Hand-over after visiting a rural network operator.

They need a sealed, oil-filled distribution transformer to feed farms and hamlets: three-phase 10 kV, 50 Hz in, 400/231 V out, 40 kVA, about 400 a year. It stands outdoors on pole platforms or in small kiosks, in standard service from -25 to +40 °C, and must not breathe damp air.

- **Room:** 900 long, 600 wide and 1,150 mm high, terminals included. The platform hoist takes 400 kg, oil included.
- **Fixed interfaces:** foundation bolts M16 at 400 x 350 mm; M12 terminal studs for the crews' cable lugs; low-voltage bushings of the 1 kV, 250 A pattern with 28 mm tank holes, which they stock; a filling hose with an M36 x 1.5 end.
- **Load:** mostly single-phase and badly balanced, so the neutral must carry full phase current. The unit must survive a dead short at the low-voltage terminals for 2 s.
- **Voltage setting:** ±5% in steps of 2.5%, set from outside by a gloved hand with the supply off.
- **Insulation, 12 kV class:** 28 kV test, 75 kV impulse, and 120 mm of air from live high-voltage metal to earth and between phases.
- **Losses:** at most 180 W idle, and 1,200 W on top of that at full load. Top-oil rise at most 60 K.
- **Care:** a linesman must see at a glance, opening nothing, that the unit is full. If pressure builds up inside, it must be let out before the tank is bent for good.

We are a transformer works with our own sheet-metal and winding shops. We have no stamping tools for steel plate, and every joint under the oil is made by hand, so fitters need to reach them.

## Design

**Where the swelling oil goes**

Three things size this unit: the heat, the oil's swelling and the 12 kV clearances. With the tank drawn round the coils it holds 85.5 litres of oil, which grows by about 0.061 litres a kelvin. Between standing dead at -25 °C and full load on a 40 °C day (mean oil about 79 °C) that is 104 K, or 6.3 litres.

A gas cushion could take it. To stay under 30 kPa it needs some 14 litres, which is 75 mm of extra height over this tank's plan, and the low-voltage bushings' inner ends, 32 mm under the cover, would stand in gas. I fill the tank completely and let its walls flex.

The same walls shed the heat. Eleven hollow fins, 176 deep and about 560 high, give 2.2 m²; with the flat walls it is 3.2 m². At 1,215 W and the 39 K mean rise counted on above, that asks for 9.7 W/m²K. This is much for still air and radiation, so the rise has to be tested. The same fins on both sides would make the tank 276 + 2 x 176 = 628 wide, over the 600 allowed. Half-depth fins on both sides would fit, but mean 22 folds for the same surface. So there is one corrugated wall, folded from 1.5 mm S355MC with a 6 mm oil gap. Back and ends are one folded S355 sheet of 2.5 mm without ribs, so that the back flexes too.

I seal the unit with its oil at 45 °C. I estimate 7.1 litres of elastic room between -39 and +30 kPa. A relief valve on the filler neck opens at 30 kPa: the spring's 17.6 N and about 1.3 N of weight act on a seat of 28.5 mm mean diameter. A float lifts a red flag into a clear dome while the tank is full.

**Iron, turns and unequal loads**

The core has three limbs of stepped, mitred strip. Its 6,220 mm² of iron at 2.30 V a turn works at 2.30 / (4.44 x 50 x 0.00622) = 1.67 T.

A plain star on the low-voltage side needs 100 turns a phase. But the high-voltage star has no neutral, so uneven single-phase loads would shift the voltages. I use a zigzag: each phase joins half windings on two limbs, √3 x 58 x 2.30 = 231 V. It takes 116 turns, and I accept the extra conductor.

Both windings are aluminium. Copper at equal loss would have about 0.6 of the section but twice the mass. The low-voltage strip is 9 x 4 mm (1.6 A/mm²), and the high-voltage wire 1.32 mm (1.7 A/mm²), 2,511 turns on the middle tap. Winding loss is about 613 W in the high-voltage and 430 W in the low-voltage coils, and links and leads bring it to 1,060 W. Between the two lie a 4 mm duct, a 4 mm paper barrier and another 4 mm duct. The outer coils keep 17.5 mm from the tank's ends.

For the voltage steps, links under the oil would mean opening a sealed tank. So an off-circuit switch hangs through the cover. Eighteen brass contacts stand on a 50 mm radius, six to a phase and 18° apart within it, and three sprung rollers each bridge two neighbours. A step adds or drops 63 turns, 2.5%. The handle must be lifted 5 mm before it turns. I expect about 3 N m, or 88 N at the rim of its 68 mm grip.

**Everything hangs from the lid**

Core and coils could stand on the tank floor, but then the fitters would join leads through a hand hole, with one more seal to keep tight. I hang them from the cover by four M12 studs. Every joint is made in the open, and the whole is then lowered in. Two pressboard bearers under the core stay 5 mm clear of the floor, so the cover's height depends on the rim alone. Pointed pins on the floor find coned holes in the bearers while the unit is still 80 mm up and the switch has yet to enter the rim.

The cover is a 5 mm plate on a rim of flat bars, with 26 M10 bolts. Four stop bars, 4 mm thick, lie under the bolts and limit the 5 mm gasket to a 20% squeeze, whatever the torque. Four tie rods press the coils between pressboard boards. Formers, barriers and rod sleeves are 2 mm short, so the boards still bear on the coils after these shrink in the oven.

The high-voltage porcelains stand 200 apart. Each is held by two open steel plates that slide in under the sheds and close to a ring. The low-voltage bushings follow the stocked pattern. Z-shaped feet raise the tank 40 mm, with their soles outward, so a spanner reaches the foundation nuts.

**How it is made at 400 a year**

That volume suits laser-cut and folded steel, so plates keep one thickness and plain bends. Round fittings are turned from bar or pipe. The cover gasket, pads and duct strips are cut on steel-rule dies. Boards and cleats are routed or milled from laminate, with most features reached from one side. The switch housing repays a mould, because its bell, rim and threaded neck come in one piece. Bought parts are mainly the fasteners, weld studs, cable lugs, drain plug, O-rings and float.

**Order of assembly**

1. Weld, leak-test and paint tank and cover.
2. Build each coil from the former outward.
3. Stack the lower yoke and limbs, clamp them, lower the coils, set the tie rods, lace in the top yoke and tighten the frame.
4. Dry it in the oven and draw up the rods again.
5. Fit bushings and switch to the cover, hang the core and coils, join their leads to these and check the ratio on five taps.
6. Lower it in, bolt down, fill under vacuum and close the neck with the valve.

**Against the brief**

- **Size:** met, 800 x 524 x 1,007 against 900 x 600 x 1,150, over cover, fin rods, feet and studs.
- **Mass:** rated 340 kg by my piece-by-piece sum, so the lugs are sized for 1,700 N each. That is half the weight hanging still. Slanting slings and a jerking hoist are missed: their pull on lugs, welds and cover has to be worked out, and may ask for thicker plate, which the model doesn't have. The mass itself is met against 400 kg, to be confirmed on the scale, whose reading must replace the rated 340.
- **Foundation, studs, low-voltage pattern, filling thread:** met, with 18 mm holes at 400 x 350 for M16, M12 studs, 28 mm tank holes and an M36 x 1.5 neck.
- **Neutral at full current:** met; its bar and lead have the same section as the phases'.
- **±5% in 2.5% steps:** met. Gloved operation is to be tested.
- **120 mm in air:** met between phases, with 131 between caps, or 124 with all their play taken up, and to earth, with 146 of height from cap to clamp studs. The filler neck stands with its valve in the free back corner at the rating plate's end, since the low-voltage studs leave too little room beside them: there the relief disc would have 123 to a cap with the valve shut, but under 121 when it is fully lifted, and the porcelain's scatter and its play in the cover could use that up. In the corner, 194 mm from the nearest cap's axis, the disc has 194 - 35 - 22 = 137 in plan alone.
- **28 kV and 75 kV:** to be tested.
- **Short circuit:** at 1.23 kA for 2 s the windings heat by about 40 K. From 105 °C they reach 145, against 200 allowed for aluminium. A phase-to-neutral short can draw more in a zigzag; its current and heat have to be worked out. The forces are to be tested.
- **Load loss:** calculated at about 1,100 W on the lowest tap, to be tested.
- **Idle loss:** estimated at 155 W, to be tested.
- **Top-oil rise:** to be tested. If it is over 60 K, the fins must go deeper, for which 600 - 524 = 76 are left.
- **Sealed from -25 to +40 °C:** to be tested with pressure cycles. This is the weak spot. I estimate 232 MPa in the fin folds when the valve lifts, and about 235 at -25 °C, against a yield of 355.
- **Full at a glance:** met by the flag, which stands in the clear dome and sinks 36 mm as the oil goes, out of sight from the side.
- **Pressure let out before the tank bends:** by that estimate yes, as the valve starts to open; to be tested. In S235 the folds would have only 235 - 232 = 3 MPa to spare, and standing dead below -25 °C would set the fins slightly inward. Plain S355 could crack at the fin tips' inner radius of 1.3 mm. So the fin wall is S355MC, which leaves 355 - 232 = 123 MPa in the folds but springs back more in folding. The back wall, at an estimated 304 MPa, has the least to spare: 355 - 304 = 51. The valve's full lift takes about 36 kPa, which could bring that wall to its yield, so the lift that a fault needs must be worked out.

The price of a single fin wall is that an overload which takes the mean oil past about 92 °C spills oil at the valve. Oil that hot could scald someone below, and spilt oil feeds a fire, so it must be caught and led down to a can. This need is missed, and the model has no parts for it: how much oil comes and how fast, and how rain is kept out of the can, have to be worked out first. The neck's corner has room for these parts too, 120 mm clear of the caps. This and the sums for the lifting lugs, the short to neutral and the valve's lift hold up the release.

design.py (build123d, millimetres) builds the pieces and their assembly, and ends with product, the parts list, where each made piece names the folder of its shop programs. Its other words: bodies: what moves as one, the first standing still; joins: how the copies of a body hold; joints: a tree, each at 0 in the pose drawn; after: joints that move first; holds_by: the pair that keeps a setting, or hand, or load; stops: copies that meet at the end of a range; followers: pushed along until they touch; springs: their two ends; cables: drawn only; order: each copy with the way it comes from, and how far; show: about six seconds of the product at work; yearly: how many are made in a year; spec: the ratings, loads, sizes and flows of such a product; tools: tool points with their payload; harnesses: wires and cables with their ends, holds and runs, cut to length; fills: oil, gas, sand, potting or vacuum in a vessel, not drawn. Part 1 of 4:

FILE: design.py
"""Sealed oil-filled distribution transformer: 40 kVA, 10/0.4 kV, Yzn11, ONAN. The fins face -x, the rating plate -y.

Core and coils hang from the cover, which carries the bushings, the tap switch, the oil gauge and the relief valve,
and are lowered with it into the welded tank. Its fins and back wall flex as the oil swells and shrinks.
The closed unit is evacuated in a vacuum chamber and filled there through the neck, so that the oil also fills the bushings and the gauge.
HV bushings and gauge stand higher than the neck, so they are never opened while it is open to the air. On site the unit is topped up dead,
with its oil at the sealing temperature by the thermometer pocket: a filling hose takes the valve's place, and its funnel is hung 300 above the brim,
180 above the highest seal. Under that head the dome and then each cap with its seal is eased until oil comes, and shut again.
The funnel is then lowered to the brim, so that the surplus runs back, and the valve is refitted.
"""

from math import acos, asin, atan2, cos, degrees, radians, sin, sqrt

from build123d import *


# ---- Rating
VOLT_AMPS, HV_VOLTS, LV_VOLTS, HZ = 40000, 10000, 400, 50
HV_AMPS, LV_AMPS = (round(VOLT_AMPS / sqrt(3) / volts, 2) for volts in (HV_VOLTS, LV_VOLTS))
LV_TURNS = 58  # in each half of the zigzag
HV_TURNS = round(LV_TURNS * sqrt(3) * HV_VOLTS / LV_VOLTS)
TAP_TURNS = round(0.025 * HV_TURNS)
TURN_VOLTS = HV_VOLTS / sqrt(3) / HV_TURNS

# ---- Threads, fits and edges
# Rubber is drawn at its free size, into what squeezes it to its FITTED one
PITCH = {4: 0.7, 6: 1, 10: 1.5, 12: 1.75}
FINE_PITCH = 1.5  # of all threads from M20 up
RELIEF_W, RELIEF_UNDER, RELIEF_OVER = 3, 2.3, 0.3  # DIN 76 undercuts of the fine threads
LEAD_IN, EDGE_BREAK = 1, 0.5  # chamfers
TAP_DRILL = {4: 3.3, 6: 5, 10: 8.5, 12: 10.2, 22: 20.5}
DRILL_POINT = 0.3  # of the diameter, at 118 degrees
CLEAR = {4: 4.5, 6: 6.6, 10: 11, 12: 13.5}  # ISO 273 clearance holes
WELD_PLAY, BRAZE_PLAY, RUN_PLAY = 0.3, 0.1, 0.2  # of a spigot or shaft in its hole

# ---- Standard parts; every ring is given as bore, outside, thickness
HEXAGON = {6: (10, 4, 5.2), 10: (16, 6.4, 8.4), 12: (18, 7.5, 10.8)}  # across flats, ISO 4017 head, ISO 4032 nut
THIN_NUT_H = 6  # ISO 4035 M12
CAP_HEAD = {4: (7, 3), 6: (10, 5), 10: (16, 8)}  # ISO 4762 head and key
WASHER = {4: (4.3, 9, 0.8), 6: (6.4, 12, 1.6), 10: (10.5, 20, 2), 12: (13, 24, 2.5)}  # ISO 7089
WIDE_WASHER, PENNY_WASHER = (10.5, 30, 2.5), (6.4, 25, 1.5)
LOCK_WASHER = {4: (4.1, 7.6, 0.9), 6: (6.1, 11.8, 1.6), 10: (10.2, 18.1, 2.2), 12: (12.2, 21.1, 2.5)}  # DIN 127 B, pressed flat
NUT_H = {d: sizes[2] for d, sizes in HEXAGON.items()}
WASHER_T = {d: sizes[2] for d, sizes in WASHER.items()}
LOCK_T = {d: sizes[2] for d, sizes in LOCK_WASHER.items()}
PIN_D, CROSS_PIN_L = 4, 24  # ISO 8752 spring pin in the rotor, ISO 8742 grooved pin under the handle
GROOVED_PIN_L = 16  # ISO 8741; its grooved half is driven into a drilled hole
SPLIT_W = 0.5  # of lock washers and spring pins, and the grooves of pins
RIVET_D, RIVET_MANDREL, RIVET_BULB = 3.2, 2, 4.6  # blind rivet, as set
RIVET_HEAD, RIVET_RIM, RIVET_CROWN = 6.7, 0.45, 1.3  # its domed head

# ---- Tank
TANK_W, TANK_L, TANK_R = 276, 708, 16
SHELL_T, FLOOR_T = 2.5, 3  # the back wall is thin and has no ribs, so that it flexes with the fins
SHELL_MOUTH = 620  # the opening behind the fin wall
FOOT_H, FOOT_L, FOOT_T = 40, 450, 4  # Z sections under the floor
FOOT_TOE, FOOT_HEEL, FOOT_TOP = 27, 32, 30  # from a bolt to the sole's edge and to the web, and the flange on the floor
FOOT_X = -21  # the feet lie toward the fins, under the centre of gravity
BASE_X, BASE_Y, BASE_HOLE = 400, 350, 18  # foundation holes
FLOOR_Z = FOOT_H + FLOOR_T

# ---- Cover and rim
COVER_W, COVER_L, COVER_T, COVER_R = 370, 800, 5, 8
COVER_Z = 690
CEILING_Z = COVER_Z - COVER_T
BOLT_X, BOLT_Y, BOLTS_ACROSS, BOLTS_ALONG = 163, 378, 5, 10
GASKET_T, GASKET_W, GASKET_SETBACK = 5, 12, 6  # flat rubber; squeezed, it spreads to 15 and stays 1.5 short of the stop bars
STOP_BAR_W, STOP_BAR_T = 20, 4  # the bolts pass through these, which set the gasket's squeeze at 20%; rain runs out at their corners
# The cover meets the stop bars at 8 kN a bolt, with 155 MPa in cover and rim; the rest of the bolts' 40 N m (20 kN) bears metal on metal.
BOND_AT, BOND_W, BOND_T = (BOLT_X, 42), 30, 1  # the bolt that earths the cover, with bare metal round it
RIM_W, RIM_L, RIM_BAR, RIM_T = 360, 790, 48, 5  # the frame of flat bars under the cover
RIM_Z = CEILING_Z - STOP_BAR_T - RIM_T
BAND_Z, BAND_L = 608, 712  # the rim's upright
BAND_T, BAND_RETURN = 4, 40
LIFT_LUG_W, LIFT_LUG_H, LIFT_LUG_T, LIFT_LUG_HOLE = 66, 58, 6, 36
LIFT_LUGS = [(91, -263), (-80, 296)]
TIE_LUG_W, TIE_LUG_H, TIE_LUG_T, TIE_LUG_HOLE = 40, 56, 6, 25
TIE_LUG_X = 131
LUG_CORNER = 2

# ---- Fin wall: fins and walls stay elastic from -39 kPa up to the valve's 30, and between these take 7.1 litres, 8.3% of the oil.
# At 30 kPa and the oil's head the fins' folds bear 232 MPa of their 355, and the back wall 304 of its 355.
# The tank is sealed with the oil at 45 C. Full load on a 40 C day adds 2.1 litres (20 kPa, 166 MPa in the folds), and standing dead at -25 C takes out 4.2.
# The valve stays shut up to a mean oil temperature of 92 C, 13 K above that full load.
FINS, FIN_PITCH, FIN_DEPTH = 11, 51, 176
FIN_GAP, FIN_T = 6, 1.5  # oil gap and sheet
FIN_WALL_H, FIN_RIM, FIN_END = 590, 15, 76  # the wall, and its flat margins for welding
FIN_EDGE_R = 2.8  # of the fold at the tip
FIN_PINCH, FIN_SEAM = 3, 1  # the ends are pinched shut, and their welded seams stand proud; the pinch is short
FIN_W = FIN_GAP + 2 * FIN_T
FIN_SPAN = (FINS - 1) * FIN_PITCH + FIN_W
FIN_TIP_X = -TANK_W / 2 - FIN_DEPTH
FIN_ROD_D, FIN_ROD_L, FIN_ROD_IN = 6, 524, 4.5  # rods tie the fins' corners together
FIN_ROD_Z = (FOOT_H + FIN_RIM + FIN_ROD_IN, FOOT_H + FIN_WALL_H - FIN_RIM - FIN_ROD_IN)
LABEL_W, LABEL_H, LABEL_T, LABEL_R = 160, 47, 0.25, 1
LABEL_X, LABEL_Z = -222, 523

# ---- Rating plate, drain and earth terminals
BRACKET_W, BRACKET_H, BRACKET_OUT, BRACKET_T = 176, 98, 25, 2
PLATE_W, PLATE_H, PLATE_T, PLATE_R, PLATE_Z = 162, 90, 0.8, 2, 501
RIVET_X, RIVET_Z, RIVET_HOLE = 75, 39, 3.3
DRAIN_X, DRAIN_Z, DRAIN_D, DRAIN_L, DRAIN_CHAMFER = 77, 91, 35, 18, 1.5
DRAIN_SPIGOT, DRAIN_THREAD = 28, 22  # for a DIN 910 plug M22 x 1.5
DRAIN_RING = (22.2, 27, 1.5)  # DIN 7603
PLUG_L, PLUG_COLLAR, PLUG_HEAD, PLUG_AF = 14, 4, 8, 19
PLUG_RELIEF = 1.5 * FINE_PITCH
SEAL_WIRE_D, SEAL_LOOP = 1.2, 16  # the wire seal on the plug
EARTH_X, EARTH_Z, EARTH_D, EARTH_L = 108, 84, 20, 18  # an earth strip passes over the drain boss
EARTH_SPIGOT_D, EARTH_SPIGOT_L, EARTH_TAP = 16, 11, 18.5  # its blind M10 hole reaches through the wall; the bolt takes a strip up to 6 thick

# ---- What all seven bushings share
STUD_D, STUD_CHAMFER = 12, 1.2  # terminal stud M12, 250 A
STUD_HOLE, STUD_BORE = 12.5, 14  # in caps and cushions, and in the porcelain
COLLAR, CUSHION_T = (STUD_D + BRAZE_PLAY, 25, 10), 2  # brazed on the stud in a jig; it bears on the porcelain through a cushion
KEY_FLATS, KEY_DEPTH, KEY_PLAY = 18, 8, 1.5  # the collar's flats lie in a pocket of the porcelain, so that a spanner can't turn the stud
LUG_W, LUG_HOLE, LUG_FLOOR = 22, 13, 3  # crimp lugs for M12 studs

# ---- HV bushings
HV_X, HV_ROW_Y, HV_PITCH = -73, -62, 200
HV_AT = [(HV_X, HV_ROW_Y + k * HV_PITCH) for k in (-1, 0, 1)]
HV_HOLE = 74  # tank hole for 12 kV, 250 A
HV_RING, HV_RING_FITTED = (100, 120, 6), 4.8  # rubber under the porcelain
HV_FLANGE_D, HV_FLANGE_H = 120, 21  # its underside is ground flat after firing
HV_BODY_D, HV_NECK_D, HV_H = 86, 58, 206
SHED_D, SHED_EDGE, SHED_Z = 149, 13, (96, 166)
SHED_RISE, SHED_CROWN = (17, 23), 2.5  # slope and bulge of the sheds' tops
SHED_EDGE_R, SHED_CROWN_R, SHED_ROOT_R = 10, 60, 12
SHED_DRIP, SHED_DRIP_R, SHED_THROAT_R = 6, 5.5, 6  # the hollow undersides shed the rain
GLAZE_R = 1.5  # on the porcelain's other edges
HV_TAIL_D, HV_SPIGOT_L = 70, 15  # where the porcelain passes through the cover
HV_TAIL_TIP, HV_TAIL_L, HV_TAIL_R = 54, 65, 5  # its end in the oil
HV_BORE, HV_STEP = 30, 175  # its bore, up to the collar's seat
HV_SEAL, HV_SEAL_FITTED = (11, 42, 20), 16.4  # rubber stretched over the stud; squeezed, it fills its seat and is wedged on to the stud
HV_RECESS_D, HV_RECESS = 50, 15  # mouth and depth of that conical seat
HV_CAP_D, HV_CAP_SKIRT, HV_CAP_EDGE, HV_CAP_CROWN = 69, 6, 2, 6
HV_CAP_BORE = HV_NECK_D + 3  # of its skirt
HV_HUB_D, HV_HUB_H, HV_HUB_R, HV_CAP_R = 22, 18, 5, 2
HV_STUD_TOP = 1007
HV_STUD_L, HV_THREADS = 410, (35, 95)  # threads below and above
STUD_SLEEVE = (STUD_HOLE, 18, 230)  # paper on the stud, where it passes the earthed cover and clamp
CLAMP_D, CLAMP_BORE, CLAMP_T, CLAMP_TIP_R = 158, 90, 4, 4
CLAMP_CIRCLE, CLAMP_STUD_L = 140, 60
CLAMP_EAR, CLAMP_EAR_R = 4, 25  # the plates swell round each stud
WELD_COLLAR_D, WELD_COLLAR_H = 14, 3  # at the foot of each stud
# The clamp bears on the porcelain alone, so its nuts take up the flange's scatter and the rubber's set.
# They are tightened in turn until the ring, which lies open to a gauge, is squeezed by 20%: about 6 N m.
THIRDS = (0, 120, 240)
PAD_T = 2  # fibre between clamp and porcelain
HV_LUG_Z, HV_LUG_T, HV_LUG_L = 615, 1.5, 28  # the line lead's lug
HV_LUG_D, HV_LUG_BORE, HV_LUG_BARREL = 6, 3.6, 13  # its barrel has the DIN 46234 bore for 4 mm2
HV_Z = COVER_Z + HV_RING_FITTED
CLAMP_Z = HV_Z + HV_FLANGE_H + PAD_T
HV_SEAL_Z = HV_Z + HV_H - HV_RECESS
HV_CAP_Z = HV_SEAL_Z + HV_SEAL_FITTED

# ---- LV bushings
LV_X, LV_PITCH = 92, 100
LV_AT = [(LV_X, (k - 1.5) * LV_PITCH) for k in range(4)]
LV_HOLE, LV_SPIGOT_D, LV_SPIGOT_L = 28, 26, 20  # tank hole and bushing for 1 kV, 250 A
LV_RING, LV_RING_FITTED = (25, 45, 4), 3.2  # rubber under the porcelain; it takes up the nut's travel once the stud seal has filled its seat
LV_D, LV_TOP_D, LV_H = 44, 42, 35
LV_WAIST_D, LV_WAIST_R, LV_WAIST_Z = 36, 5, (9, 14, 21, 25)
LV_LOWER_H, LV_LOWER_R, LV_SOCKET = 30, 4, 14  # the porcelain under the cover; the spigot ends 4 short of its socket's floor
LV_CUSHION = (27, 44, 2)  # fibre between that and the cover
LV_SEAL, LV_SEAL_FITTED = (11, 28, 8), 6.2  # rubber round the stud
LV_RECESS_D, LV_RECESS = 34, 5  # mouth and depth of its conical seat
LV_CAP = (STUD_HOLE, 40, 4)
LV_HUB_D, LV_HUB_H = 22, 11  # the cap's hub leaves the nut 7.4 of thread to follow porcelain and rubber
LV_STUD_L, LV_STUD_TOP, LV_THREADS = 152, 780, (20, 47)  # threads below and above; the seal grips plain rod, 3.6 under the upper one
LV_LUG_T, LV_LUG_REACH, LV_LUG_DROP, LV_LUG_D = 3, 22, 20, 12  # the angled lug in the oil
LV_LUG_BORE = 6.7  # of the barrels at both ends of a lead, as crimped on its 35 mm2
LV_Z = COVER_Z + LV_RING_FITTED
LV_SEAL_Z = LV_Z + LV_H - LV_RECESS
LV_CAP_Z = LV_SEAL_Z + LV_SEAL_FITTED
LV_NUT_Z = LV_CAP_Z + LV_HUB_H
LV_TERMINAL_Z = LV_NUT_Z + NUT_H[12] + THIN_NUT_H  # the line's lug goes between two washers here
LV_LOWER_Z = CEILING_Z - LV_CUSHION[2] - LV_LOWER_H
LV_COLLAR_Z = LV_LOWER_Z + KEY_DEPTH - CUSHION_T - COLLAR[2]
LV_LUG_Z = LV_COLLAR_Z - LV_LUG_T

# ---- Ports in the cover
PIPE_D, PIPE_BORE = 48.3, 34.1  # gauge pipe and filler neck are cut from heavy DN 40 pipe
SPIGOT_D, SPIGOT_L = 40, 4  # and are welded in by these
PORT_THREAD, PORT_DEPTH, PORT_SPIGOT = 36, 18, 12  # the threaded sockets, and the ends of valve and gauge that go into them
SEAL_T, SEAL_FITTED = 3, 2.4  # flat rubber seals
PORT_SEAL, PORT_RECESS_D = (PORT_THREAD, 42, SEAL_T), 43  # a seal lies in a recess, and the joint closes hard on the land round it

# ---- Oil gauge
GAUGE_AT = (98, 280)
PIPE_H = 99  # the pipe in which the float rises
GAUGE_D, GAUGE_H, GAUGE_AF, GAUGE_FLATS_H = 49, 34, 46, 16  # the union
STEM_GUIDE = 6.5  # the hole in its web that guides the stem
OIL_WAYS, OIL_WAY_D, OIL_WAY_R = 4, 5, 12  # through the web
DOME_D, DOME_BORE, DOME_H, DOME_R = 34, 28, 56, 6
DOME_FLANGE_D, DOME_FLANGE_T = 50, 4
DOME_SPIGOT, DOME_ROOF = 15, 4
DOME_MARKS, MARK_W = (14, 38), 0.8  # least and most oil
FLAG_D, FLAG_H, FLAG_Z = 26, 12, 841
FLOAT_D, FLOAT_H = 30, 50  # 31 g of oil displaced lift 22 g of float, stem and flag
FLOAT_BOSS_D, FLOAT_BOSS, FLOAT_TAP = 10, 4, 11.5  # on float and flag
STEM_D, STEM_THREAD, STEM_GRIP, STEM_RELIEF = 6, 4, 10, (3, 1.6)
STEM_THREAD_L = STEM_GRIP - STEM_RELIEF[1]
GAUGE_Z = COVER_Z + PIPE_H
WEB_Z, GAUGE_WEB = GAUGE_Z - PORT_SPIGOT, PORT_SPIGOT + GAUGE_H - PORT_DEPTH
DOME_Z = GAUGE_Z + GAUGE_H
STEM_L = FLAG_Z - WEB_Z + 2 * STEM_GRIP
FLOAT_FALL = FLAG_Z - WEB_Z - GAUGE_WEB

# ---- Relief valve, on the filler neck
VALVE_AT = (110, -325)  # in the free back corner, where its disc is 137 clear of the live caps in plan
NECK_H = 90  # its brim lies 20 above the level at which the gauge shows full; its M36 x 1.5 socket also takes the filling hose
VALVE_AF, VALVE_HEX_H = 46, 10  # the body
VALVE_BORE, SEAT_D, SEAT_H, SEAT_LAND = 28, 34, 14, 0.5  # its seat, narrow enough for the spring to press it into the rubber
VALVE_WEB = (3, 9)  # underside and top of the web that guides the stem
GAS_WAYS, GAS_WAY_D, GAS_WAY_R = 6, 6, 10  # through the web
DISC_D, DISC_T, DISC_SKIRT, DISC_SOCKET = 44, 7, 3, 5
DISC_STEM_D, DISC_STEM_L, DISC_THREAD_L = 6, 52, 24
DISC_SEAL, DISC_SEAL_FITTED, VALVE_LIFT = (DISC_STEM_D, 36, 2), 1.75, 4
VALVE_SPRING = dict(wire=1, outer=12, active_coils=7, free_length=38.5, fitted_length=22)  # 18 N; with the disc's weight it lifts at 30 kPa
SPRING_NUT_AF, SPRING_NUT_H, SPRING_NUT_THREAD_L, SLEEVE_D = 14, 10, 12, 9
VALVE_Z = COVER_Z + NECK_H
DISC_Z = VALVE_Z + SEAT_H + DISC_SEAL_FITTED
VALVE_SPRING_Z = VALVE_Z + VALVE_WEB[0] - VALVE_SPRING["fitted_length"]

# ---- Thermometer pocket
POCKET_AT = (35, -100)
POCKET_D, POCKET_BORE, POCKET_DEPTH, POCKET_FLOOR = 20, 12, 80, 8  # the well in the top oil
POCKET_COLLAR_D, POCKET_SHOULDER, POCKET_H = 25, 10, 22  # above the cover
POCKET_CAP_AF, POCKET_CAP_H, POCKET_CAP_DEPTH = 30, 20, 16

# ---- Off-circuit tap switch: five positions 2.5% apart
SWITCH_AT = (0, 268)
TAPS, TAP_STEP, PHASE_ANGLES = 6, 18, (270, 30, 150)  # contacts of a phase, the angle between them, and the middle of each phase
TAP_RANGE = TAP_STEP * (TAPS - 2) / 2
GAP_ANGLES = [a + 60 for a in PHASE_ANGLES]
CONTACT_ANGLES = [a + (k - (TAPS - 1) / 2) * TAP_STEP for a in PHASE_ANGLES for k in range(TAPS)]
CONTACT_R, CONTACT_D, CONTACT_H = 50, 8, 14  # the fixed contacts' circle and heads
CONTACT_HOLE, CONTACT_PRESS, KNURL_DEPTH = 6, 0.05, 0.25  # their press fit, on a straight knurl
CONTACT_TAIL, CUP_D, CUP_BORE, CUP_L = 12, 4.6, 1.8, 7  # their solder cups, each for one bared wire of 1.5 mm2
FEED_D, FEED_H = 1.2, 5.5  # the cups open downward, so the solder is fed in through a cross hole
DECK_D, DECK_T, DECK_Z = 146, 8, 645  # the contact plate
DECK_SCREW_D, DECK_SCREW_R = 4, 67  # its screws
ROLLER_D, ROLLER_H = 16, 12  # a roller bridges two contacts, and is the detent
ROLLER_R = round(CONTACT_R * cos(radians(TAP_STEP / 2)) - sqrt((ROLLER_D + CONTACT_D) ** 2 / 4 - (CONTACT_R * sin(radians(TAP_STEP / 2))) ** 2), 2)
ROLLER_TRAVEL = 3  # a contact pushes it in by 2.3
PLUNGER_D, PLUNGER_NOSE, PLUNGER_BORE, PLUNGER_SKIRT = 10, 4, 6.8, 15  # a cup over the spring presses the roller, and is guided by its whole skirt
CONTACT_SPRING = dict(wire=0.8, outer=6.5, active_coils=11, free_length=28, fitted_length=19)  # 12 N on each contact; the handle takes about 3 N m
PLUNGER_R = ROLLER_R - ROLLER_D / 2 - PLUNGER_NOSE
SPRING_SEAT_R = PLUNGER_R - CONTACT_SPRING["fitted_length"]
PLUNGER_Z = DECK_Z + CONTACT_H / 2
ROTOR_D, ROTOR_H, END_PLAY = 88, 16, 0.3
ROTOR_HUB_D, ROTOR_BORE, ROTOR_PIN_Z = 26, 14.1, 668  # pinned on the shaft
ROTOR_POCKET_R, ROTOR_POCKET_W, ROTOR_POCKET_CORNER = 29, ROLLER_D + 2 * RUN_PLAY, 3  # for the rollers
STOP_R, STOP_OUT, STOP_SLOT_W = 25, 6, PIN_D + 1  # the rotor's stop pin, in a slot of the contact plate
STOP_SLOT_ANGLE = TAP_RANGE - degrees((STOP_SLOT_W - PIN_D) / 2 / STOP_R)
BELL_D, BELL_WALL, BELL_RIM_T, BELL_DRAFT = 122, 4, 4, 0.5  # the housing
BELL_SKIRT, BELL_KNEE, BELL_ROOM = 24, 21, 30  # its heights outside, inside, and inside at the hub
VENT_D, VENT_R = 12, 34  # its holes for air and oil
GLAND_D, GLAND_FLAT, GLAND_TOP = 30, 12, 704  # its threaded neck
GLAND_NUT_AF, GLAND_NUT_H = 40, 8
GLAND_SEAL, GLAND_SEAL_FITTED = (30.5, 42, SEAL_T), 2.5  # narrow, to spare the housing's shoulder; the nut goes a third of a turn past contact, about 10 N m
GLAND_ROOT_R = 1  # where the neck meets that shoulder
SHAFT_D, JOURNAL_D, SHAFT_TOP, SHAFT_TAP = 14, 10, 738, 17
O_RING_BORE, O_RING_CORD, O_RING_GROOVE, O_RING_Z = 11.2, 1.8, 2.65, (687, 697)  # ISO 3601, greased and squeezed by 17%
DIAL_D, DIAL_T, DIAL_ANGLE = 80, 4, 90  # it is set to the seated rollers, within the play of its flat, before the gland nut is tightened
LOCK_R, LOCK_DEPTH, LOCK_HOLE = 29.5, 3.5, PIN_D + RUN_PLAY  # the handle's lock pin, in the dial
HANDLE_D, HANDLE_H, HANDLE_R, HANDLE_ROOM = 68, 52, 8, (50, 11)  # with room for the gland nut
HANDLE_LIFT, HANDLE_PIN_Z = 5, 712
FLUTES, FLUTE_D, FLUTE_R, FLUTE_Z = 8, 18, 39, 20  # the grip
INDEX_D, INDEX_R, INDEX_H = 6, 36.3, 12  # the notch that points at a tick
TICK_R, TICK_L, TICK_W, TICK_DEPTH = (DIAL_D + HANDLE_D) / 4, 4, 0.2, 0.3
HANDLE_SPRING = dict(wire=1.4, outer=18, active_coils=3, free_length=20, fitted_length=16)  # keeps the lock pin down
HANDLE_Z = COVER_Z + DIAL_T
HANDLE_SPRING_Z = SHAFT_TOP - HANDLE_SPRING["fitted_length"]
WEEP_D, WEEP_H, WEEP_ANGLE = 4, HANDLE_SPRING_Z - HANDLE_Z + 2.5, 180 / FLUTES  # lets rain out of the spring's well, where it would freeze
DRIVE_SLOT_L, DRIVE_SLOT_H = CROSS_PIN_L + 6, HANDLE_PIN_Z + PIN_D / 2 + 1 - HANDLE_Z
DRIVE_SLOT_W = PIN_D + 0.1  # so close that the handle locks only within half a degree of a tap
DRIVE_OFFSET = 3  # pin and slot lie off centre, so that the handle goes on one way only
LOCK_SEAT_H, STOP_SEAT_H = GROOVED_PIN_L - LOCK_DEPTH, GROOVED_PIN_L - STOP_OUT

# ---- Core: 6,220 mm2 of iron at 1.67 T give 2.3 V a turn
PACKETS = [(90, 34), (80, 53), (70, 66), (60, 75), (45, 85)]  # strip width, and the stack's depth over it
LIMB_PITCH, WINDOW_H = 226, 340
LIMB_Y = (-LIMB_PITCH, 0, LIMB_PITCH)
YOKE_H, CORE_T = PACKETS[0][0], PACKETS[-1][1]
YOKE_PITCH = WINDOW_H + YOKE_H

# ---- The frame that clamps core and coils
BEAM_L, BEAM_H, BEAM_W, BEAM_T = 620, 70, 40, 4  # channels each side of a yoke
YOKE_PAD_T, YOKE_PAD_H = 2, 64  # insulate them from it
YOKE_STUD_Y, YOKE_STUD_L = 282, 130  # draw them together, so that they grip the yoke
ROD_X, TIE_ROD_Y, TIE_ROD_L = 68, LIMB_PITCH / 2, 400  # tie rods press the coils; after drying they draw the eased top beams down past the yoke
BOARD_L, BOARD_W, BOARD_T, BOARD_X = 666, 52, 22, 44  # boards between beams and coils
CHANNEL_Y, CHANNEL_W, CHANNEL_DEPTH = 36, 40, 14  # their oil channels, each side of a limb
COIL_BAR_W, COIL_BAR_T = 24, 10  # bars from board to board press the coils where they pass the yokes
COIL_BAR_Y = CHANNEL_Y + (CHANNEL_W + COIL_BAR_W) / 2
BEARER_L, BEARER_W = 258, 50  # cross bars under the bottom yoke; their ends fend the leads off the rim as the unit is lowered
FLOOR_GAP = 5  # the bearers hang clear of the floor, so that the stop bars alone set the cover's height
BEARER_SINK_D, BEARER_SINK_H = 22, BOARD_T / 2 + WASHER_T[10]  # for their screws' heads
GUIDE_X, GUIDE_D, GUIDE_H = 102, 20, 85  # pins on the tank's floor; they centre the unit before the tap switch reaches the rim
GUIDE_POINT, GUIDE_TIP_D, GUIDE_SPIGOT_D = 25, 2, 10  # their points, and the spigots that place them in the floor
GUIDE_HOLE, GUIDE_CONE_D, GUIDE_CONE_ANGLE = 28, 38, 60  # their holes in the bearers: 4 of play each way, found from 18 aside
HANGER_Y, HANGER_L = 200, 130  # studs up to the cover
HANGER_BOSS, HANGER_GRIP = (12, 25, 25), 17  # welded on in a jig that picks up the cover's bolt holes
BEAM_X, NOTCH_H = CORE_T / 2 + YOKE_PAD_T, (YOKE_H - BEAM_H) / 2
BEARER_Z = FLOOR_Z + FLOOR_GAP
LOW_YOKE_Z = BEARER_Z + BOARD_T + BEAM_H / 2
TOP_YOKE_Z = LOW_YOKE_Z + YOKE_PITCH
CORE_Z = LOW_YOKE_Z + YOKE_PITCH / 2
BEAM_TOP = TOP_YOKE_Z + BEAM_H / 2
STRAP_Y, STRAP_W, STRAP_T, STRAP_DROP = 172, 20, 0.5, 40  # earths the core, once
STRAP_X = PACKETS[-2][1] / 2  # it is tucked in behind the top yoke's outer packet

# ---- Coils; from the limb outward: former, LV half, duct, LV half, duct, barrier, duct, HV
# The 12 between LV and HV bear the 28 kV test. Load loss is 1,060 W, impedance 5.0%.
# The two LV halves are wound opposite ways, so that the 133 V of halves on two limbs add up to 231 V.
LV_STRIP, HV_WIRE = (9, 4), 1.32  # aluminium, at 1.6 and 1.7 A/mm2; the wire is 1.42 over its enamel
HV_LAYERS, PAPER_T = 13, 0.12  # 203 turns each, so 934 V between neighbours; and one ply of cable paper
LAYER_PLIES, LINE_END_PLIES, WRAP_PLIES = 2, (4, 3), 4  # between layers; in the first two gaps, where an impulse crowds; and outside
FORMER_BORE, FORMER_T, BARRIER_T = 98, 1.5, 4  # paper tubes; the former clears the limb's corners by 0.9
WEDGE_W, WEDGE_T = 19.5, 3  # take up that play once the coil is on
LV_BUILD, HV_BUILD = 9, 23.5  # two layers of strip; 18.5 of wire, 3.2 of layer paper, 0.5 of wrap and 1.3 for slack and tap joints
DUCT, STRIP_W = 4, 6  # an oil duct, and the strips that keep it open
STRIPS = (8, 8, 24)  # from the limb outward; under the soft HV wire they stand 22 apart, so that it sags only 0.3 between them
END_RING_T, END_RING_PLAY, END_RING_R = 10, 2, 1.5  # at both ends of all windings
END_RING_GAP = 8  # in the HV ring, for the line lead
RING_SLOT_W, RING_SLOT_INNER_X, RING_SLOT_OUTER_X = 14, 53, 42  # in the LV ring, for the tails and the oil between the halves
SCREEN_W, SCREEN_T, SCREEN_SLOT, SCREEN_GRIP = 116, 2, 2.5, 6  # phase barriers, and their slots in the boards
COIL_Z = LOW_YOKE_Z + BEAM_H / 2 + BOARD_T
COIL_H = YOKE_PITCH - BEAM_H - 2 * BOARD_T
COIL_TOP = COIL_Z + COIL_H
WINDING_Z, WINDING_H, WINDING_TOP = COIL_Z + END_RING_T, COIL_H - 2 * END_RING_T, COIL_TOP - END_RING_T
LV_INNER_BORE = FORMER_BORE + 2 * FORMER_T
LV_OUTER_BORE = LV_INNER_BORE + 2 * (LV_BUILD + DUCT)
BARRIER_BORE = LV_OUTER_BORE + 2 * (LV_BUILD + DUCT)
HV_COIL_BORE = BARRIER_BORE + 2 * (BARRIER_T + DUCT)
DUCT_BORES = (LV_OUTER_BORE, BARRIER_BORE, HV_COIL_BORE)
COIL_D = HV_COIL_BORE + 2 * HV_BUILD
COIL_SETTLE = 2  # formers, barriers and sleeves are short by this, so that the boards still press the coils after drying
ROD_SLEEVE = (10.5, 15, COIL_H - COIL_SETTLE)  # paper over a tie rod's thread

# ---- LV links, cleats and rails
BAR_W, BAR_T, BAR_BEND = 12, 3, 5  # aluminium, at 1.6 A/mm2
TAIL_X, TAIL_INNER_Y, TAIL_OUTER_Y = 49, 24, 48  # where tails leave the LV halves, from the limb
TAIL_STEP, TAIL_H = 20, 57
LINK_LAP = 16  # links and lugs are welded on the tails, so that no bolt bears on aluminium
RUN_X = 102  # the plane of the LV links, and on the other side of the tap leads
SHORT_LINK_H, NEUTRAL_H, LONG_LINK_H = 33, 50, 67
TAIL_LUG_D, TAIL_LUG_L, TAIL_LUG_BARREL = 11, 28, 18
LINK_Z = WINDING_TOP + TAIL_H - LINK_LAP
LAP_X, LAP_Z = RUN_X - 1.5 * BAR_T, LINK_Z + LINK_LAP / 2  # where the lugs lie on the tails
LINK_RUNS = [LINK_Z + h - BAR_W / 2 for h in (SHORT_LINK_H, NEUTRAL_H, LONG_LINK_H)]
CLEAT_Y, CLEAT_T, CLEAT_H, CLEAT_HEEL, CLEAT_LEG, CLEAT_R = 96, 15, 82, 15, 12, 3  # cleats brace links and leads against a short circuit
CLEAT_SCREWS, CLEAT_TAP = 66, 18  # spacing and depth of the keeper's screws
KEEPER_T, GROOVE_PLAY = 10, 0.4
RAIL_W, RAIL_H, RAIL_ENDS = 14, 20, (-312, 188)  # two rails on the tap keepers guide the line leads
RAIL_HOLE, RAIL_MOUTH, RAIL_SINK_D, RAIL_SINK_H = 5.5, 7.5, 11, 6  # a lead's hole and its lead-in, and the room for a screw's head
CLEAT_X, CLEAT_Z = RUN_X - BAR_T / 2, LINK_RUNS[1]  # the middle of the face on which links or leads lie
CLEAT_ARM = CLEAT_Z + CLEAT_H / 2 - BEAM_TOP
CLEAT_TAPS = [CLEAT_Z - BEAM_TOP + way * CLEAT_SCREWS / 2 for way in (-1, 1)]

# ---- Leads
LV_LEAD_D, HV_LEAD_D, STAR_LEAD_D, TAP_LEAD_D = 10, 5, 3.6, 3  # over their paper and crepe tubes
EXIT_ANGLE, LEAD_RUN = 20, 12  # a lead comes out of a coil's wrap at this slope, and runs straight so far from a wrap, tie or lug
LINE_Y, LINE_RISE = 50, 16.5  # where the line lead leaves the end of the innermost layer, and its rise into a channel of the board
OUTER_X = CLEAT_X + KEEPER_T + RAIL_W / 2  # in the rails it keeps 11 of oil from the tap leads, and 18 from the fin wall
LINE_ASIDE, LINE_SIDES = 38, (-1, 1, 1)  # it leaves the upper rail beside its bushing, which gives the lug the slack to dip under the stud
HV_LUG_ANGLES = [degrees(atan2(way * LINE_ASIDE, -OUTER_X - HV_X)) for way in LINE_SIDES]
STAR_EXIT_Z, STAR_Z, STAR_BAND_Z, STAR_JOINT_Z = 185, 215, 245, 270  # the star leads leave their coils, run across, and rise to their joint
STAR_WRAP = 20  # the angle through which they follow a coil
EXIT_Z, EXIT_STEP = 395, 5  # the six tap leads of a coil leave its wrap side by side, so many degrees apart
BUNDLE_Y, BUNDLE_Z = 56, 450  # where they are gathered and bound to the coil, from its limb
BUNDLE_D, BUNDLE_SEAT, SEAT_MOUTH_R = 9.4, 9, 1  # the taped bundle, and the seat that squeezes it between cleat and keeper
BUNDLE_X, BUNDLE_RUNS = CLEAT_X + BAR_T - BUNDLE_SEAT / 2, (552, 533)  # two bundles run to the switch between the beam's flanges
RISER_X = 106  # where a bundle passes a flange, it keeps 14 from it
LANE_PITCH = 25  # the three bundles lie side by side on a shelf under the switch
LANES = [LIMB_PITCH + BUNDLE_Y + (k - 2) * LANE_PITCH for k in range(len(LIMB_Y))]
SHELF_X, SHELF_ENDS, SHELF_W = -64, (-20, 54), 80  # its studs, its ends from these, and its width
SHELF_H, SHELF_T, SHELF_FOOT = 25, 8, 16  # it holds the bundles 15 above the yoke
SHELF_STUD_L, SHELF_GRIP, SHELF_TAP = 25, 12, 14  # its earthed studs end in blind holes, between the bundles and 15 from them
SHELF_STUDS = [(0, way * LANE_PITCH / 2) for way in (-1, 1)]
TIES_X, TIE_HOLE, TIE_SPAN = (-76, -18), 5, 15  # each tie goes through a pair of holes
SHELF_TIES = [TIES_X, TIES_X, TIES_X[:1]]  # the third bundle's contacts are the nearest
CUP_Z, FAN_DROP = DECK_Z - DECK_T - CONTACT_TAIL, 10  # the leads fan out to this far under their cups
LV_LEAD_X, LV_LEAD_Z = LAP_X - TAIL_LUG_D / 2, BEAM_TOP + CLEAT_ARM + LV_LEAD_D / 2 + 1  # the LV leads run level just over the cleats
LV_LEAD_Y = [*(y - TAIL_OUTER_Y for y in LIMB_Y), LIMB_PITCH + TAIL_INNER_Y]  # the tails of the three phases and the neutral
LV_LUG_ANGLES = [way * degrees(acos((LV_LEAD_X - LV_X) / LV_LUG_REACH)) for way in (-1, 1, 1, 1)]
BRACE_W, BRACE_H, BRACE_L = 20, 25, 480  # they are tied to a brace, which keeps them off the beam's edge and the bare links
BRACE_X, BRACE_Z = LV_LEAD_X + LV_LEAD_D / 2, LINK_Z + LONG_LINK_H + BAR_T  # the ties pass between it and the long link
BRACE_NOTCH, BRACE_NOTCH_W, BRACE_SCREW_H = CLEAT_X + KEEPER_T - BRACE_X, CLEAT_T + 1, BEAM_TOP + CLEAT_TAPS[1] - BRACE_Z

BOLTS = [(-BOLT_X + i * 2 * BOLT_X / (BOLTS_ACROSS - 1), -BOLT_Y + j * 2 * BOLT_Y / (BOLTS_ALONG - 1))
         for j in range(BOLTS_ALONG) for i in range(BOLTS_ACROSS) if i in (0, BOLTS_ACROSS - 1) or j in (0, BOLTS_ALONG - 1)]
CORNERS = [(1, -1), (1, 1), (-1, -1), (-1, 1)]
STANDING = (Align.CENTER, Align.CENTER, Align.MIN)
HANGING = (Align.CENTER, Align.CENTER, Align.MAX)


def polar(radius, angle, centre=(0, 0)):
    return centre[0] + radius * cos(radians(angle)), centre[1] + radius * sin(radians(angle))


def corners_at(sketch, *points):
    """The corners of a sketch that lie at these points."""
    return [v for v in sketch.vertices() if any(abs(v.X - x) + abs(v.Y - y) < 1e-3 for x, y in points)]


def corners_on(sketch, *radii):
    """The corners of a sketch that lie on circles about its origin; a circle's own start on the x axis is none."""
    return [v for v in sketch.vertices() if abs(v.Y) > 1e-3 and any(abs(Vector(v).length - r) < 1e-3 for r in radii)]


def stepped(z, *steps, point=0):
    """Half section of a stepped shaft or bore that begins at z; each step is a diameter and the z where it ends. A drill's point reaches further."""
    points = [(0, z)]
    for d, end in steps:
        points += [(d / 2, points[-1][1]), (d / 2, end)]
    with BuildSketch(Plane.XZ) as section:
        Polygon(*points, (0, points[-1][1] + point), align=None)
    return section.sketch


def blind_thread(d, z, end):
    """Half section of a tapped hole from z to end, drilled three pitches deeper."""
    way = 1 if end > z else -1
    return stepped(z, (d, end), (TAP_DRILL[d], end + way * 3 * PITCH[d]), point=way * DRILL_POINT * TAP_DRILL[d])


def rims(part, *places):
    """The round edges of a turned piece, each given by its diameter and z."""
    return [e for e in part.edges().filter_by(GeomType.CIRCLE) if any(abs(2 * e.radius - d) + abs(e.arc_center.Z - z) < 1e-3 for d, z in places)]


def ring(bore, outside, height):
    with BuildPart() as part:
        with BuildSketch():
            Circle(outside / 2)
            Circle(bore / 2, mode=Mode.SUBTRACT)
        extrude(amount=height)
    return part.part


def bush(bore, outside, height):
    with BuildPart() as part:
        Cylinder(outside / 2, height, align=STANDING)
        chamfer(part.edges().filter_by(GeomType.CIRCLE), EDGE_BREAK)
        Hole(bore / 2)
    return part.part


def hexagon(af, height):
    """A hexagon on z = 0 whose corners are turned off at both ends."""
    with BuildPart() as part:
        with BuildSketch():
            RegularPolygon(af / 2, 6, major_radius=False)
        extrude(amount=height)
        with BuildSketch(Plane.XZ):
            Polygon((0, 0), (0.49 * af, 0), (0.59 * af, 0.06 * af), (0.59 * af, height - 0.06 * af), (0.49 * af, height), (0, height), align=None)
        revolve(axis=Axis.Z, mode=Mode.INTERSECT)
    return part.part


def channel(plane, width, legs, t):
    """Section of a folded channel: its back lies on the plane's x axis, and the inside radius is one thickness."""
    with BuildSketch(plane) as section:
        Rectangle(width, legs, align=(Align.CENTER, Align.MIN))
        with Locations((0, t)):
            Rectangle(width - 2 * t, legs, align=(Align.CENTER, Align.MIN), mode=Mode.SUBTRACT)
        fillet(corners_at(section, (-width / 2, 0), (width / 2, 0)), 2 * t)
        fillet(corners_at(section, (t - width / 2, t), (width / 2 - t, t)), t)
    return section.sketch


def coil_spring(sizes):
    return ring(sizes["outer"] - 2 * sizes["wire"], sizes["outer"], sizes["fitted_length"])


# ---- Tank

def make_tank_floor():
    with BuildPart() as floor:
        with BuildSketch():
            RectangleRounded(TANK_W, TANK_L, TANK_R)
        extrude(amount=FLOOR_T)
        with GridLocations(2 * GUIDE_X, 2 * HANGER_Y, 2, 2):
            Hole((GUIDE_SPIGOT_D + WELD_PLAY) / 2)
    return floor.part


def make_tank_shell():
    """Back and both ends in one fold; the fin wall closes the mouth."""
    with BuildPart() as shell:
        with BuildSketch():
            RectangleRounded(TANK_W, TANK_L, TANK_R)
            RectangleRounded(TANK_W - 2 * SHELL_T, TANK_L - 2 * SHELL_T, TANK_R - SHELL_T, mode=Mode.SUBTRACT)
            with Locations((-TANK_W / 2, 0)):
                Rectangle(4 * SHELL_T, SHELL_MOUTH, mode=Mode.SUBTRACT)
        extrude(amount=BAND_Z - FLOOR_Z)
        with BuildSketch(Plane.XZ):
            with Locations((DRAIN_X, DRAIN_Z - FLOOR_Z)):
                Circle((DRAIN_SPIGOT + WELD_PLAY) / 2)
        extrude(amount=TANK_L, mode=Mode.SUBTRACT)
        for end in (1, -1):
            with BuildSketch(Plane.XZ):
                with Locations((end * EARTH_X, EARTH_Z - FLOOR_Z)):
                    Circle((EARTH_SPIGOT_D + WELD_PLAY) / 2)
            extrude(amount=end * TANK_L, mode=Mode.SUBTRACT)
    return shell.part


def make_guide_pin():
    """Finds a bearer as core and coils are lowered, and keeps them off the walls in transport."""
    with BuildPart() as pin:
        revolve(stepped(-FLOOR_T, (GUIDE_SPIGOT_D, 0), (GUIDE_D, GUIDE_H - GUIDE_POINT)), Axis.Z)
        with Locations((0, 0, GUIDE_H)):
            Cone(GUIDE_D / 2, GUIDE_TIP_D / 2, GUIDE_POINT, align=HANGING)
        chamfer(rims(pin, (GUIDE_SPIGOT_D, -FLOOR_T)), EDGE_BREAK)
    return pin.part


def make_rim_band():
    """One end and one side of the rim's upright; two make the frame."""
    seam = BAND_L / 2 - BAND_RETURN
    with BuildPart() as band:
        with BuildSketch():
            RectangleRounded(TANK_W, BAND_L, TANK_R)
            RectangleRounded(TANK_W - 2 * BAND_T, BAND_L - 2 * BAND_T, TANK_R - BAND_T, mode=Mode.SUBTRACT)
            Polygon((-TANK_W, seam), (0, seam), (0, -seam), (TANK_W, -seam), (TANK_W, BAND_L), (-TANK_W, BAND_L), align=None, mode=Mode.SUBTRACT)
        extrude(amount=RIM_Z - BAND_Z)
    return band.part


def make_rim_side_bar():
    with BuildPart() as bar:
        Box(RIM_BAR, RIM_L - 2 * RIM_BAR, RIM_T, align=STANDING)
        with Locations(*[(x - (RIM_W - RIM_BAR) / 2, y) for x, y in BOLTS if x == BOLT_X and abs(y) < BOLT_Y]):
            Hole(CLEAR[10] / 2)
    return bar.part


def make_rim_end_bar():
    with BuildPart() as bar:
        Box(RIM_W, RIM_BAR, RIM_T, align=STANDING)
        fillet(bar.edges().filter_by(Axis.Z).group_by(Axis.Y)[-1], COVER_R)
        with Locations(*[(x, y - (RIM_L - RIM_BAR) / 2) for x, y in BOLTS if y == BOLT_Y]):
            Hole(CLEAR[10] / 2)
    return bar.part


def make_stop_side_bar():
    with BuildPart() as bar:
        Box(STOP_BAR_W, RIM_L - 2 * RIM_BAR, STOP_BAR_T, align=STANDING)
        with Locations(*[(0, y) for x, y in BOLTS if x == BOLT_X and abs(y) < BOLT_Y]):
            Hole(CLEAR[10] / 2)
    return bar.part


def make_stop_end_bar():
    with BuildPart() as bar:
        Box(2 * BOLT_X + STOP_BAR_W, STOP_BAR_W, STOP_BAR_T, align=STANDING)
        with Locations(*[(x, 0) for x, y in BOLTS if y == BOLT_Y]):
            Hole(CLEAR[10] / 2)
    return bar.part

def fin(inset):
    """The outside of one fin or, inset by the sheet, the oil in it."""
    half, end = FIN_W / 2 - inset, FIN_WALL_H / 2 - FIN_RIM + FIN_SEAM - inset
    seam, knee = FIN_T - inset / 3, end - FIN_PINCH + 2 * inset / 3
    side = [(seam, end), (half, knee), (half, -knee), (seam, -end)]
    with BuildPart() as part:
        Box(2 * half, FIN_DEPTH - inset, FIN_WALL_H, align=(Align.CENTER, Align.MIN, Align.CENTER))
        fillet(part.edges().filter_by(Axis.Z).group_by(Axis.Y)[-1], FIN_EDGE_R - inset)
        with BuildSketch(Plane.XZ):
            Polygon(*side, *[(-x, -z) for x, z in side], align=None)
        extrude(amount=FIN_DEPTH, dir=(0, 1, 0), mode=Mode.INTERSECT)
    return part.part


def make_fin_wall():
    outside, oil = fin(0), fin(FIN_T)
    with BuildPart() as wall:
        Box(FIN_SPAN + 2 * FIN_END, FIN_T, FIN_WALL_H, align=Align.MIN)
        with Locations(*[(FIN_END + FIN_W / 2 + k * FIN_PITCH, 0, FIN_WALL_H / 2) for k in range(FINS)]):
            add(outside)
            add(oil, mode=Mode.SUBTRACT)
    return wall.part


def make_fin_rod():
    with BuildPart() as rod:
        Cylinder(FIN_ROD_D / 2, FIN_ROD_L)
    return rod.part


def make_foot():
    """The sole points outward, so that it holds no rain and a spanner swings on the foundation nuts from the side, under the fins."""
    web, back, top = -FOOT_HEEL, -FOOT_HEEL - FOOT_T, -FOOT_HEEL - FOOT_TOP
    with BuildPart() as foot:
        with BuildSketch(Plane.YZ) as section:
            Polygon((back, 0), (FOOT_TOE, 0), (FOOT_TOE, FOOT_T), (web, FOOT_T), (web, FOOT_H), (top, FOOT_H), (top, FOOT_H - FOOT_T), (back, FOOT_H - FOOT_T), align=None)
            fillet(corners_at(section, (back, 0), (web, FOOT_H)), 2 * FOOT_T)
            fillet(corners_at(section, (web, FOOT_T), (back, FOOT_H - FOOT_T)), FOOT_T)
        extrude(amount=FOOT_L / 2, both=True)
        with GridLocations(BASE_X, 0, 2, 1):
            Hole(BASE_HOLE / 2)
    return foot.part


def lug(width, height, t, hole):
    """A pierced plate whose welded edge lies on the x axis."""
    with BuildPart() as part:
        with BuildSketch() as outline:
            Rectangle(width, height, align=(Align.CENTER, Align.MIN))
            fillet(outline.vertices().group_by(Axis.Y)[-1], LUG_CORNER)
            with Locations((0, height / 2)):
                Circle(hole / 2, mode=Mode.SUBTRACT)
        extrude(amount=t / 2, both=True)
    return part.part


def make_tie_lug():
    return lug(TIE_LUG_W, TIE_LUG_H, TIE_LUG_T, TIE_LUG_HOLE)


def make_plate_bracket():
    with BuildPart() as bracket:
        extrude(channel(Plane.XZ, BRACKET_W, BRACKET_OUT, BRACKET_T), amount=BRACKET_H / 2, both=True)
        with GridLocations(2 * RIVET_X, 2 * RIVET_Z, 2, 2):
            Hole(RIVET_HOLE / 2)
    return bracket.part


def make_rating_plate():
    with BuildPart() as plate:
        with BuildSketch():
            RectangleRounded(PLATE_W, PLATE_H, PLATE_R)
        extrude(amount=PLATE_T)
        with GridLocations(2 * RIVET_X, 2 * RIVET_Z, 2, 2):
            Hole(RIVET_HOLE / 2)
    return plate.part


def make_label():
    with BuildPart() as label:
        with BuildSketch():
            RectangleRounded(LABEL_W, LABEL_H, LABEL_R)
        extrude(amount=LABEL_T)
    return label.part


def make_drain_boss():
    with BuildPart() as boss:
        revolve(stepped(-SHELL_T, (DRAIN_SPIGOT, 0), (DRAIN_D, DRAIN_L)), Axis.Z)
        chamfer(boss.edges().sort_by(Axis.Z)[-1], DRAIN_CHAMFER)
        Hole(DRAIN_THREAD / 2)
    return boss.part


def make_earth_boss():
    with BuildPart() as boss:
        revolve(stepped(-EARTH_SPIGOT_L, (EARTH_SPIGOT_D, 0), (EARTH_D, EARTH_L)), Axis.Z)
        chamfer(rims(boss, (EARTH_SPIGOT_D, -EARTH_SPIGOT_L), (EARTH_D, EARTH_L)), EDGE_BREAK)
        revolve(blind_thread(10, EARTH_L, EARTH_L - EARTH_TAP), Axis.Z, mode=Mode.SUBTRACT)
    return boss.part


def make_cover_gasket():
    w, length = (outside - 2 * (RIM_BAR - GASKET_SETBACK) for outside in (RIM_W, RIM_L))
    with BuildPart() as gasket:
        with BuildSketch():
            RectangleRounded(w + 2 * GASKET_W, length + 2 * GASKET_W, GASKET_W)
            RectangleRounded(w, length, 2, mode=Mode.SUBTRACT)
        extrude(amount=GASKET_T)
    return gasket.part


def make_bonding_clip():
    """Reaches round the edges of cover and rim, and is pinched on both by one cover bolt."""
    reach = COVER_W / 2 - BOLT_X + 2.5 * BOND_T
    with BuildPart() as clip:
        extrude(channel(Plane((reach, 0, 0), x_dir=(0, 0, 1), z_dir=(0, -1, 0)), COVER_Z - RIM_Z + 2 * BOND_T, reach + BOND_W / 2, BOND_T), amount=BOND_W / 2, both=True)
        Hole(CLEAR[10] / 2)
    return clip.part


# ---- Cover

def gland_hole():
    """The switch's neck passes through this; the flat keeps it from turning."""
    with BuildSketch() as hole:
        Circle((GLAND_D + WELD_PLAY) / 2)
        with Locations((0, -GLAND_FLAT - WELD_PLAY / 2)):
            Rectangle(GLAND_D, GLAND_D, align=(Align.CENTER, Align.MAX), mode=Mode.SUBTRACT)
    return hole.sketch


def make_cover():
    keyed = gland_hole()
    with BuildPart() as cover:
        with BuildSketch():
            RectangleRounded(COVER_W, COVER_L, COVER_R)
            for places, d in ((BOLTS, CLEAR[10]), (HV_AT, HV_HOLE), (LV_AT, LV_HOLE), ([GAUGE_AT, VALVE_AT], SPIGOT_D + WELD_PLAY), ([POCKET_AT], POCKET_D + WELD_PLAY)):
                with Locations(*places):
                    Circle(d / 2, mode=Mode.SUBTRACT)
            with Locations(SWITCH_AT):
                add(keyed, mode=Mode.SUBTRACT)
        extrude(amount=COVER_T)
    return cover.part


def make_lifting_lug():
    return lug(LIFT_LUG_W, LIFT_LUG_H, LIFT_LUG_T, LIFT_LUG_HOLE)


def make_hanger_boss():
    return bush(*HANGER_BOSS)


def standpipe(height):
    """Welded into the cover, with a threaded socket and the recess for its seal on top."""
    with BuildPart() as pipe:
        revolve(stepped(-SPIGOT_L, (SPIGOT_D, 0), (PIPE_D, height)), Axis.Z)
        chamfer(rims(pipe, (SPIGOT_D, -SPIGOT_L), (PIPE_D, height)), EDGE_BREAK)
        revolve(stepped(-SPIGOT_L, (PIPE_BORE, height - PORT_DEPTH), (PORT_THREAD, height - SEAL_FITTED), (PORT_RECESS_D, height)), Axis.Z, mode=Mode.SUBTRACT)
    return pipe.part


def make_filler_neck():
    return standpipe(NECK_H)


def make_gauge_pipe():
    return standpipe(PIPE_H)


def make_thermometer_pocket():
    with BuildPart() as pocket:
        revolve(stepped(-POCKET_DEPTH, (POCKET_D, 0), (POCKET_COLLAR_D, POCKET_SHOULDER), (POCKET_D - RELIEF_UNDER, POCKET_SHOULDER + RELIEF_W), (POCKET_D, POCKET_H)), Axis.Z)
        chamfer(rims(pocket, (POCKET_D, -POCKET_DEPTH), (POCKET_D, POCKET_H)), LEAD_IN)
        revolve(stepped(POCKET_H, (POCKET_BORE, POCKET_FLOOR - POCKET_DEPTH), point=-DRILL_POINT * POCKET_BORE), Axis.Z, mode=Mode.SUBTRACT)
    return pocket.part


def make_pocket_cap():
    with BuildPart() as cap:
        add(hexagon(POCKET_CAP_AF, POCKET_CAP_H))
        revolve(stepped(0, (POCKET_D, POCKET_CAP_DEPTH - RELIEF_W), (POCKET_D + RELIEF_OVER, POCKET_CAP_DEPTH)), Axis.Z, mode=Mode.SUBTRACT)
    return cap.part


# ---- Bushings

def key_outline(play=0):
    """A terminal's collar with its two flats or, with play, its pocket."""
    with BuildSketch() as outline:
        Circle((COLLAR[1] + play) / 2)
        Rectangle(2 * COLLAR[1], KEY_FLATS + play, mode=Mode.INTERSECT)
        if play:
            fillet(outline.vertices().filter_by(lambda corner: abs(corner.Y) > 1), play)
    return outline.sketch


def make_hv_insulator():
    """Stands on the underside of its flange; the tail reaches into the oil, which fills the bore."""
    body, neck = HV_BODY_D / 2, HV_NECK_D / 2
    sheds = [[(body, z - SHED_EDGE / 2 + SHED_DRIP), (SHED_D / 2, z - SHED_EDGE / 2), (SHED_D / 2, z + SHED_EDGE / 2),
              ((SHED_D / 2 + above) / 2, z + (SHED_EDGE + rise) / 2 + SHED_CROWN), (above, z + SHED_EDGE / 2 + rise)]
             for z, rise, above in zip(SHED_Z, SHED_RISE, (body, neck))]
    flange = [(HV_FLANGE_D / 2, 0), (HV_FLANGE_D / 2, HV_FLANGE_H), (body, HV_FLANGE_H)]
    with BuildPart() as insulator:
        with BuildSketch(Plane.XZ) as section:
            Polygon((0, -HV_TAIL_L), (HV_TAIL_TIP / 2, -HV_TAIL_L), (HV_TAIL_D / 2, -HV_SPIGOT_L), (HV_TAIL_D / 2, 0), *flange, *sheds[0], *sheds[1], (neck, HV_H), (0, HV_H), align=None)
            for under, drip, edge, crown, root in sheds:
                fillet(corners_at(section, drip), SHED_DRIP_R)
                fillet(corners_at(section, edge), SHED_EDGE_R)
                fillet(corners_at(section, crown), SHED_CROWN_R)
                fillet(corners_at(section, under), SHED_THROAT_R)
                fillet(corners_at(section, root), SHED_ROOT_R)
            fillet(corners_at(section, (HV_TAIL_TIP / 2, -HV_TAIL_L)), HV_TAIL_R)
            fillet(corners_at(section, *flange, (neck, HV_H)), GLAZE_R)
        revolve(axis=Axis.Z)
        revolve(stepped(-HV_TAIL_L, (HV_BORE, HV_STEP - KEY_DEPTH), (STUD_BORE, HV_H)), Axis.Z, mode=Mode.SUBTRACT)
        with Locations((0, 0, HV_H)):
            Cone(HV_SEAL[1] / 2, HV_RECESS_D / 2, HV_RECESS, align=HANGING, mode=Mode.SUBTRACT)
        extrude(Pos(0, 0, HV_STEP) * key_outline(KEY_PLAY), amount=-KEY_DEPTH, mode=Mode.SUBTRACT)
    return insulator.part
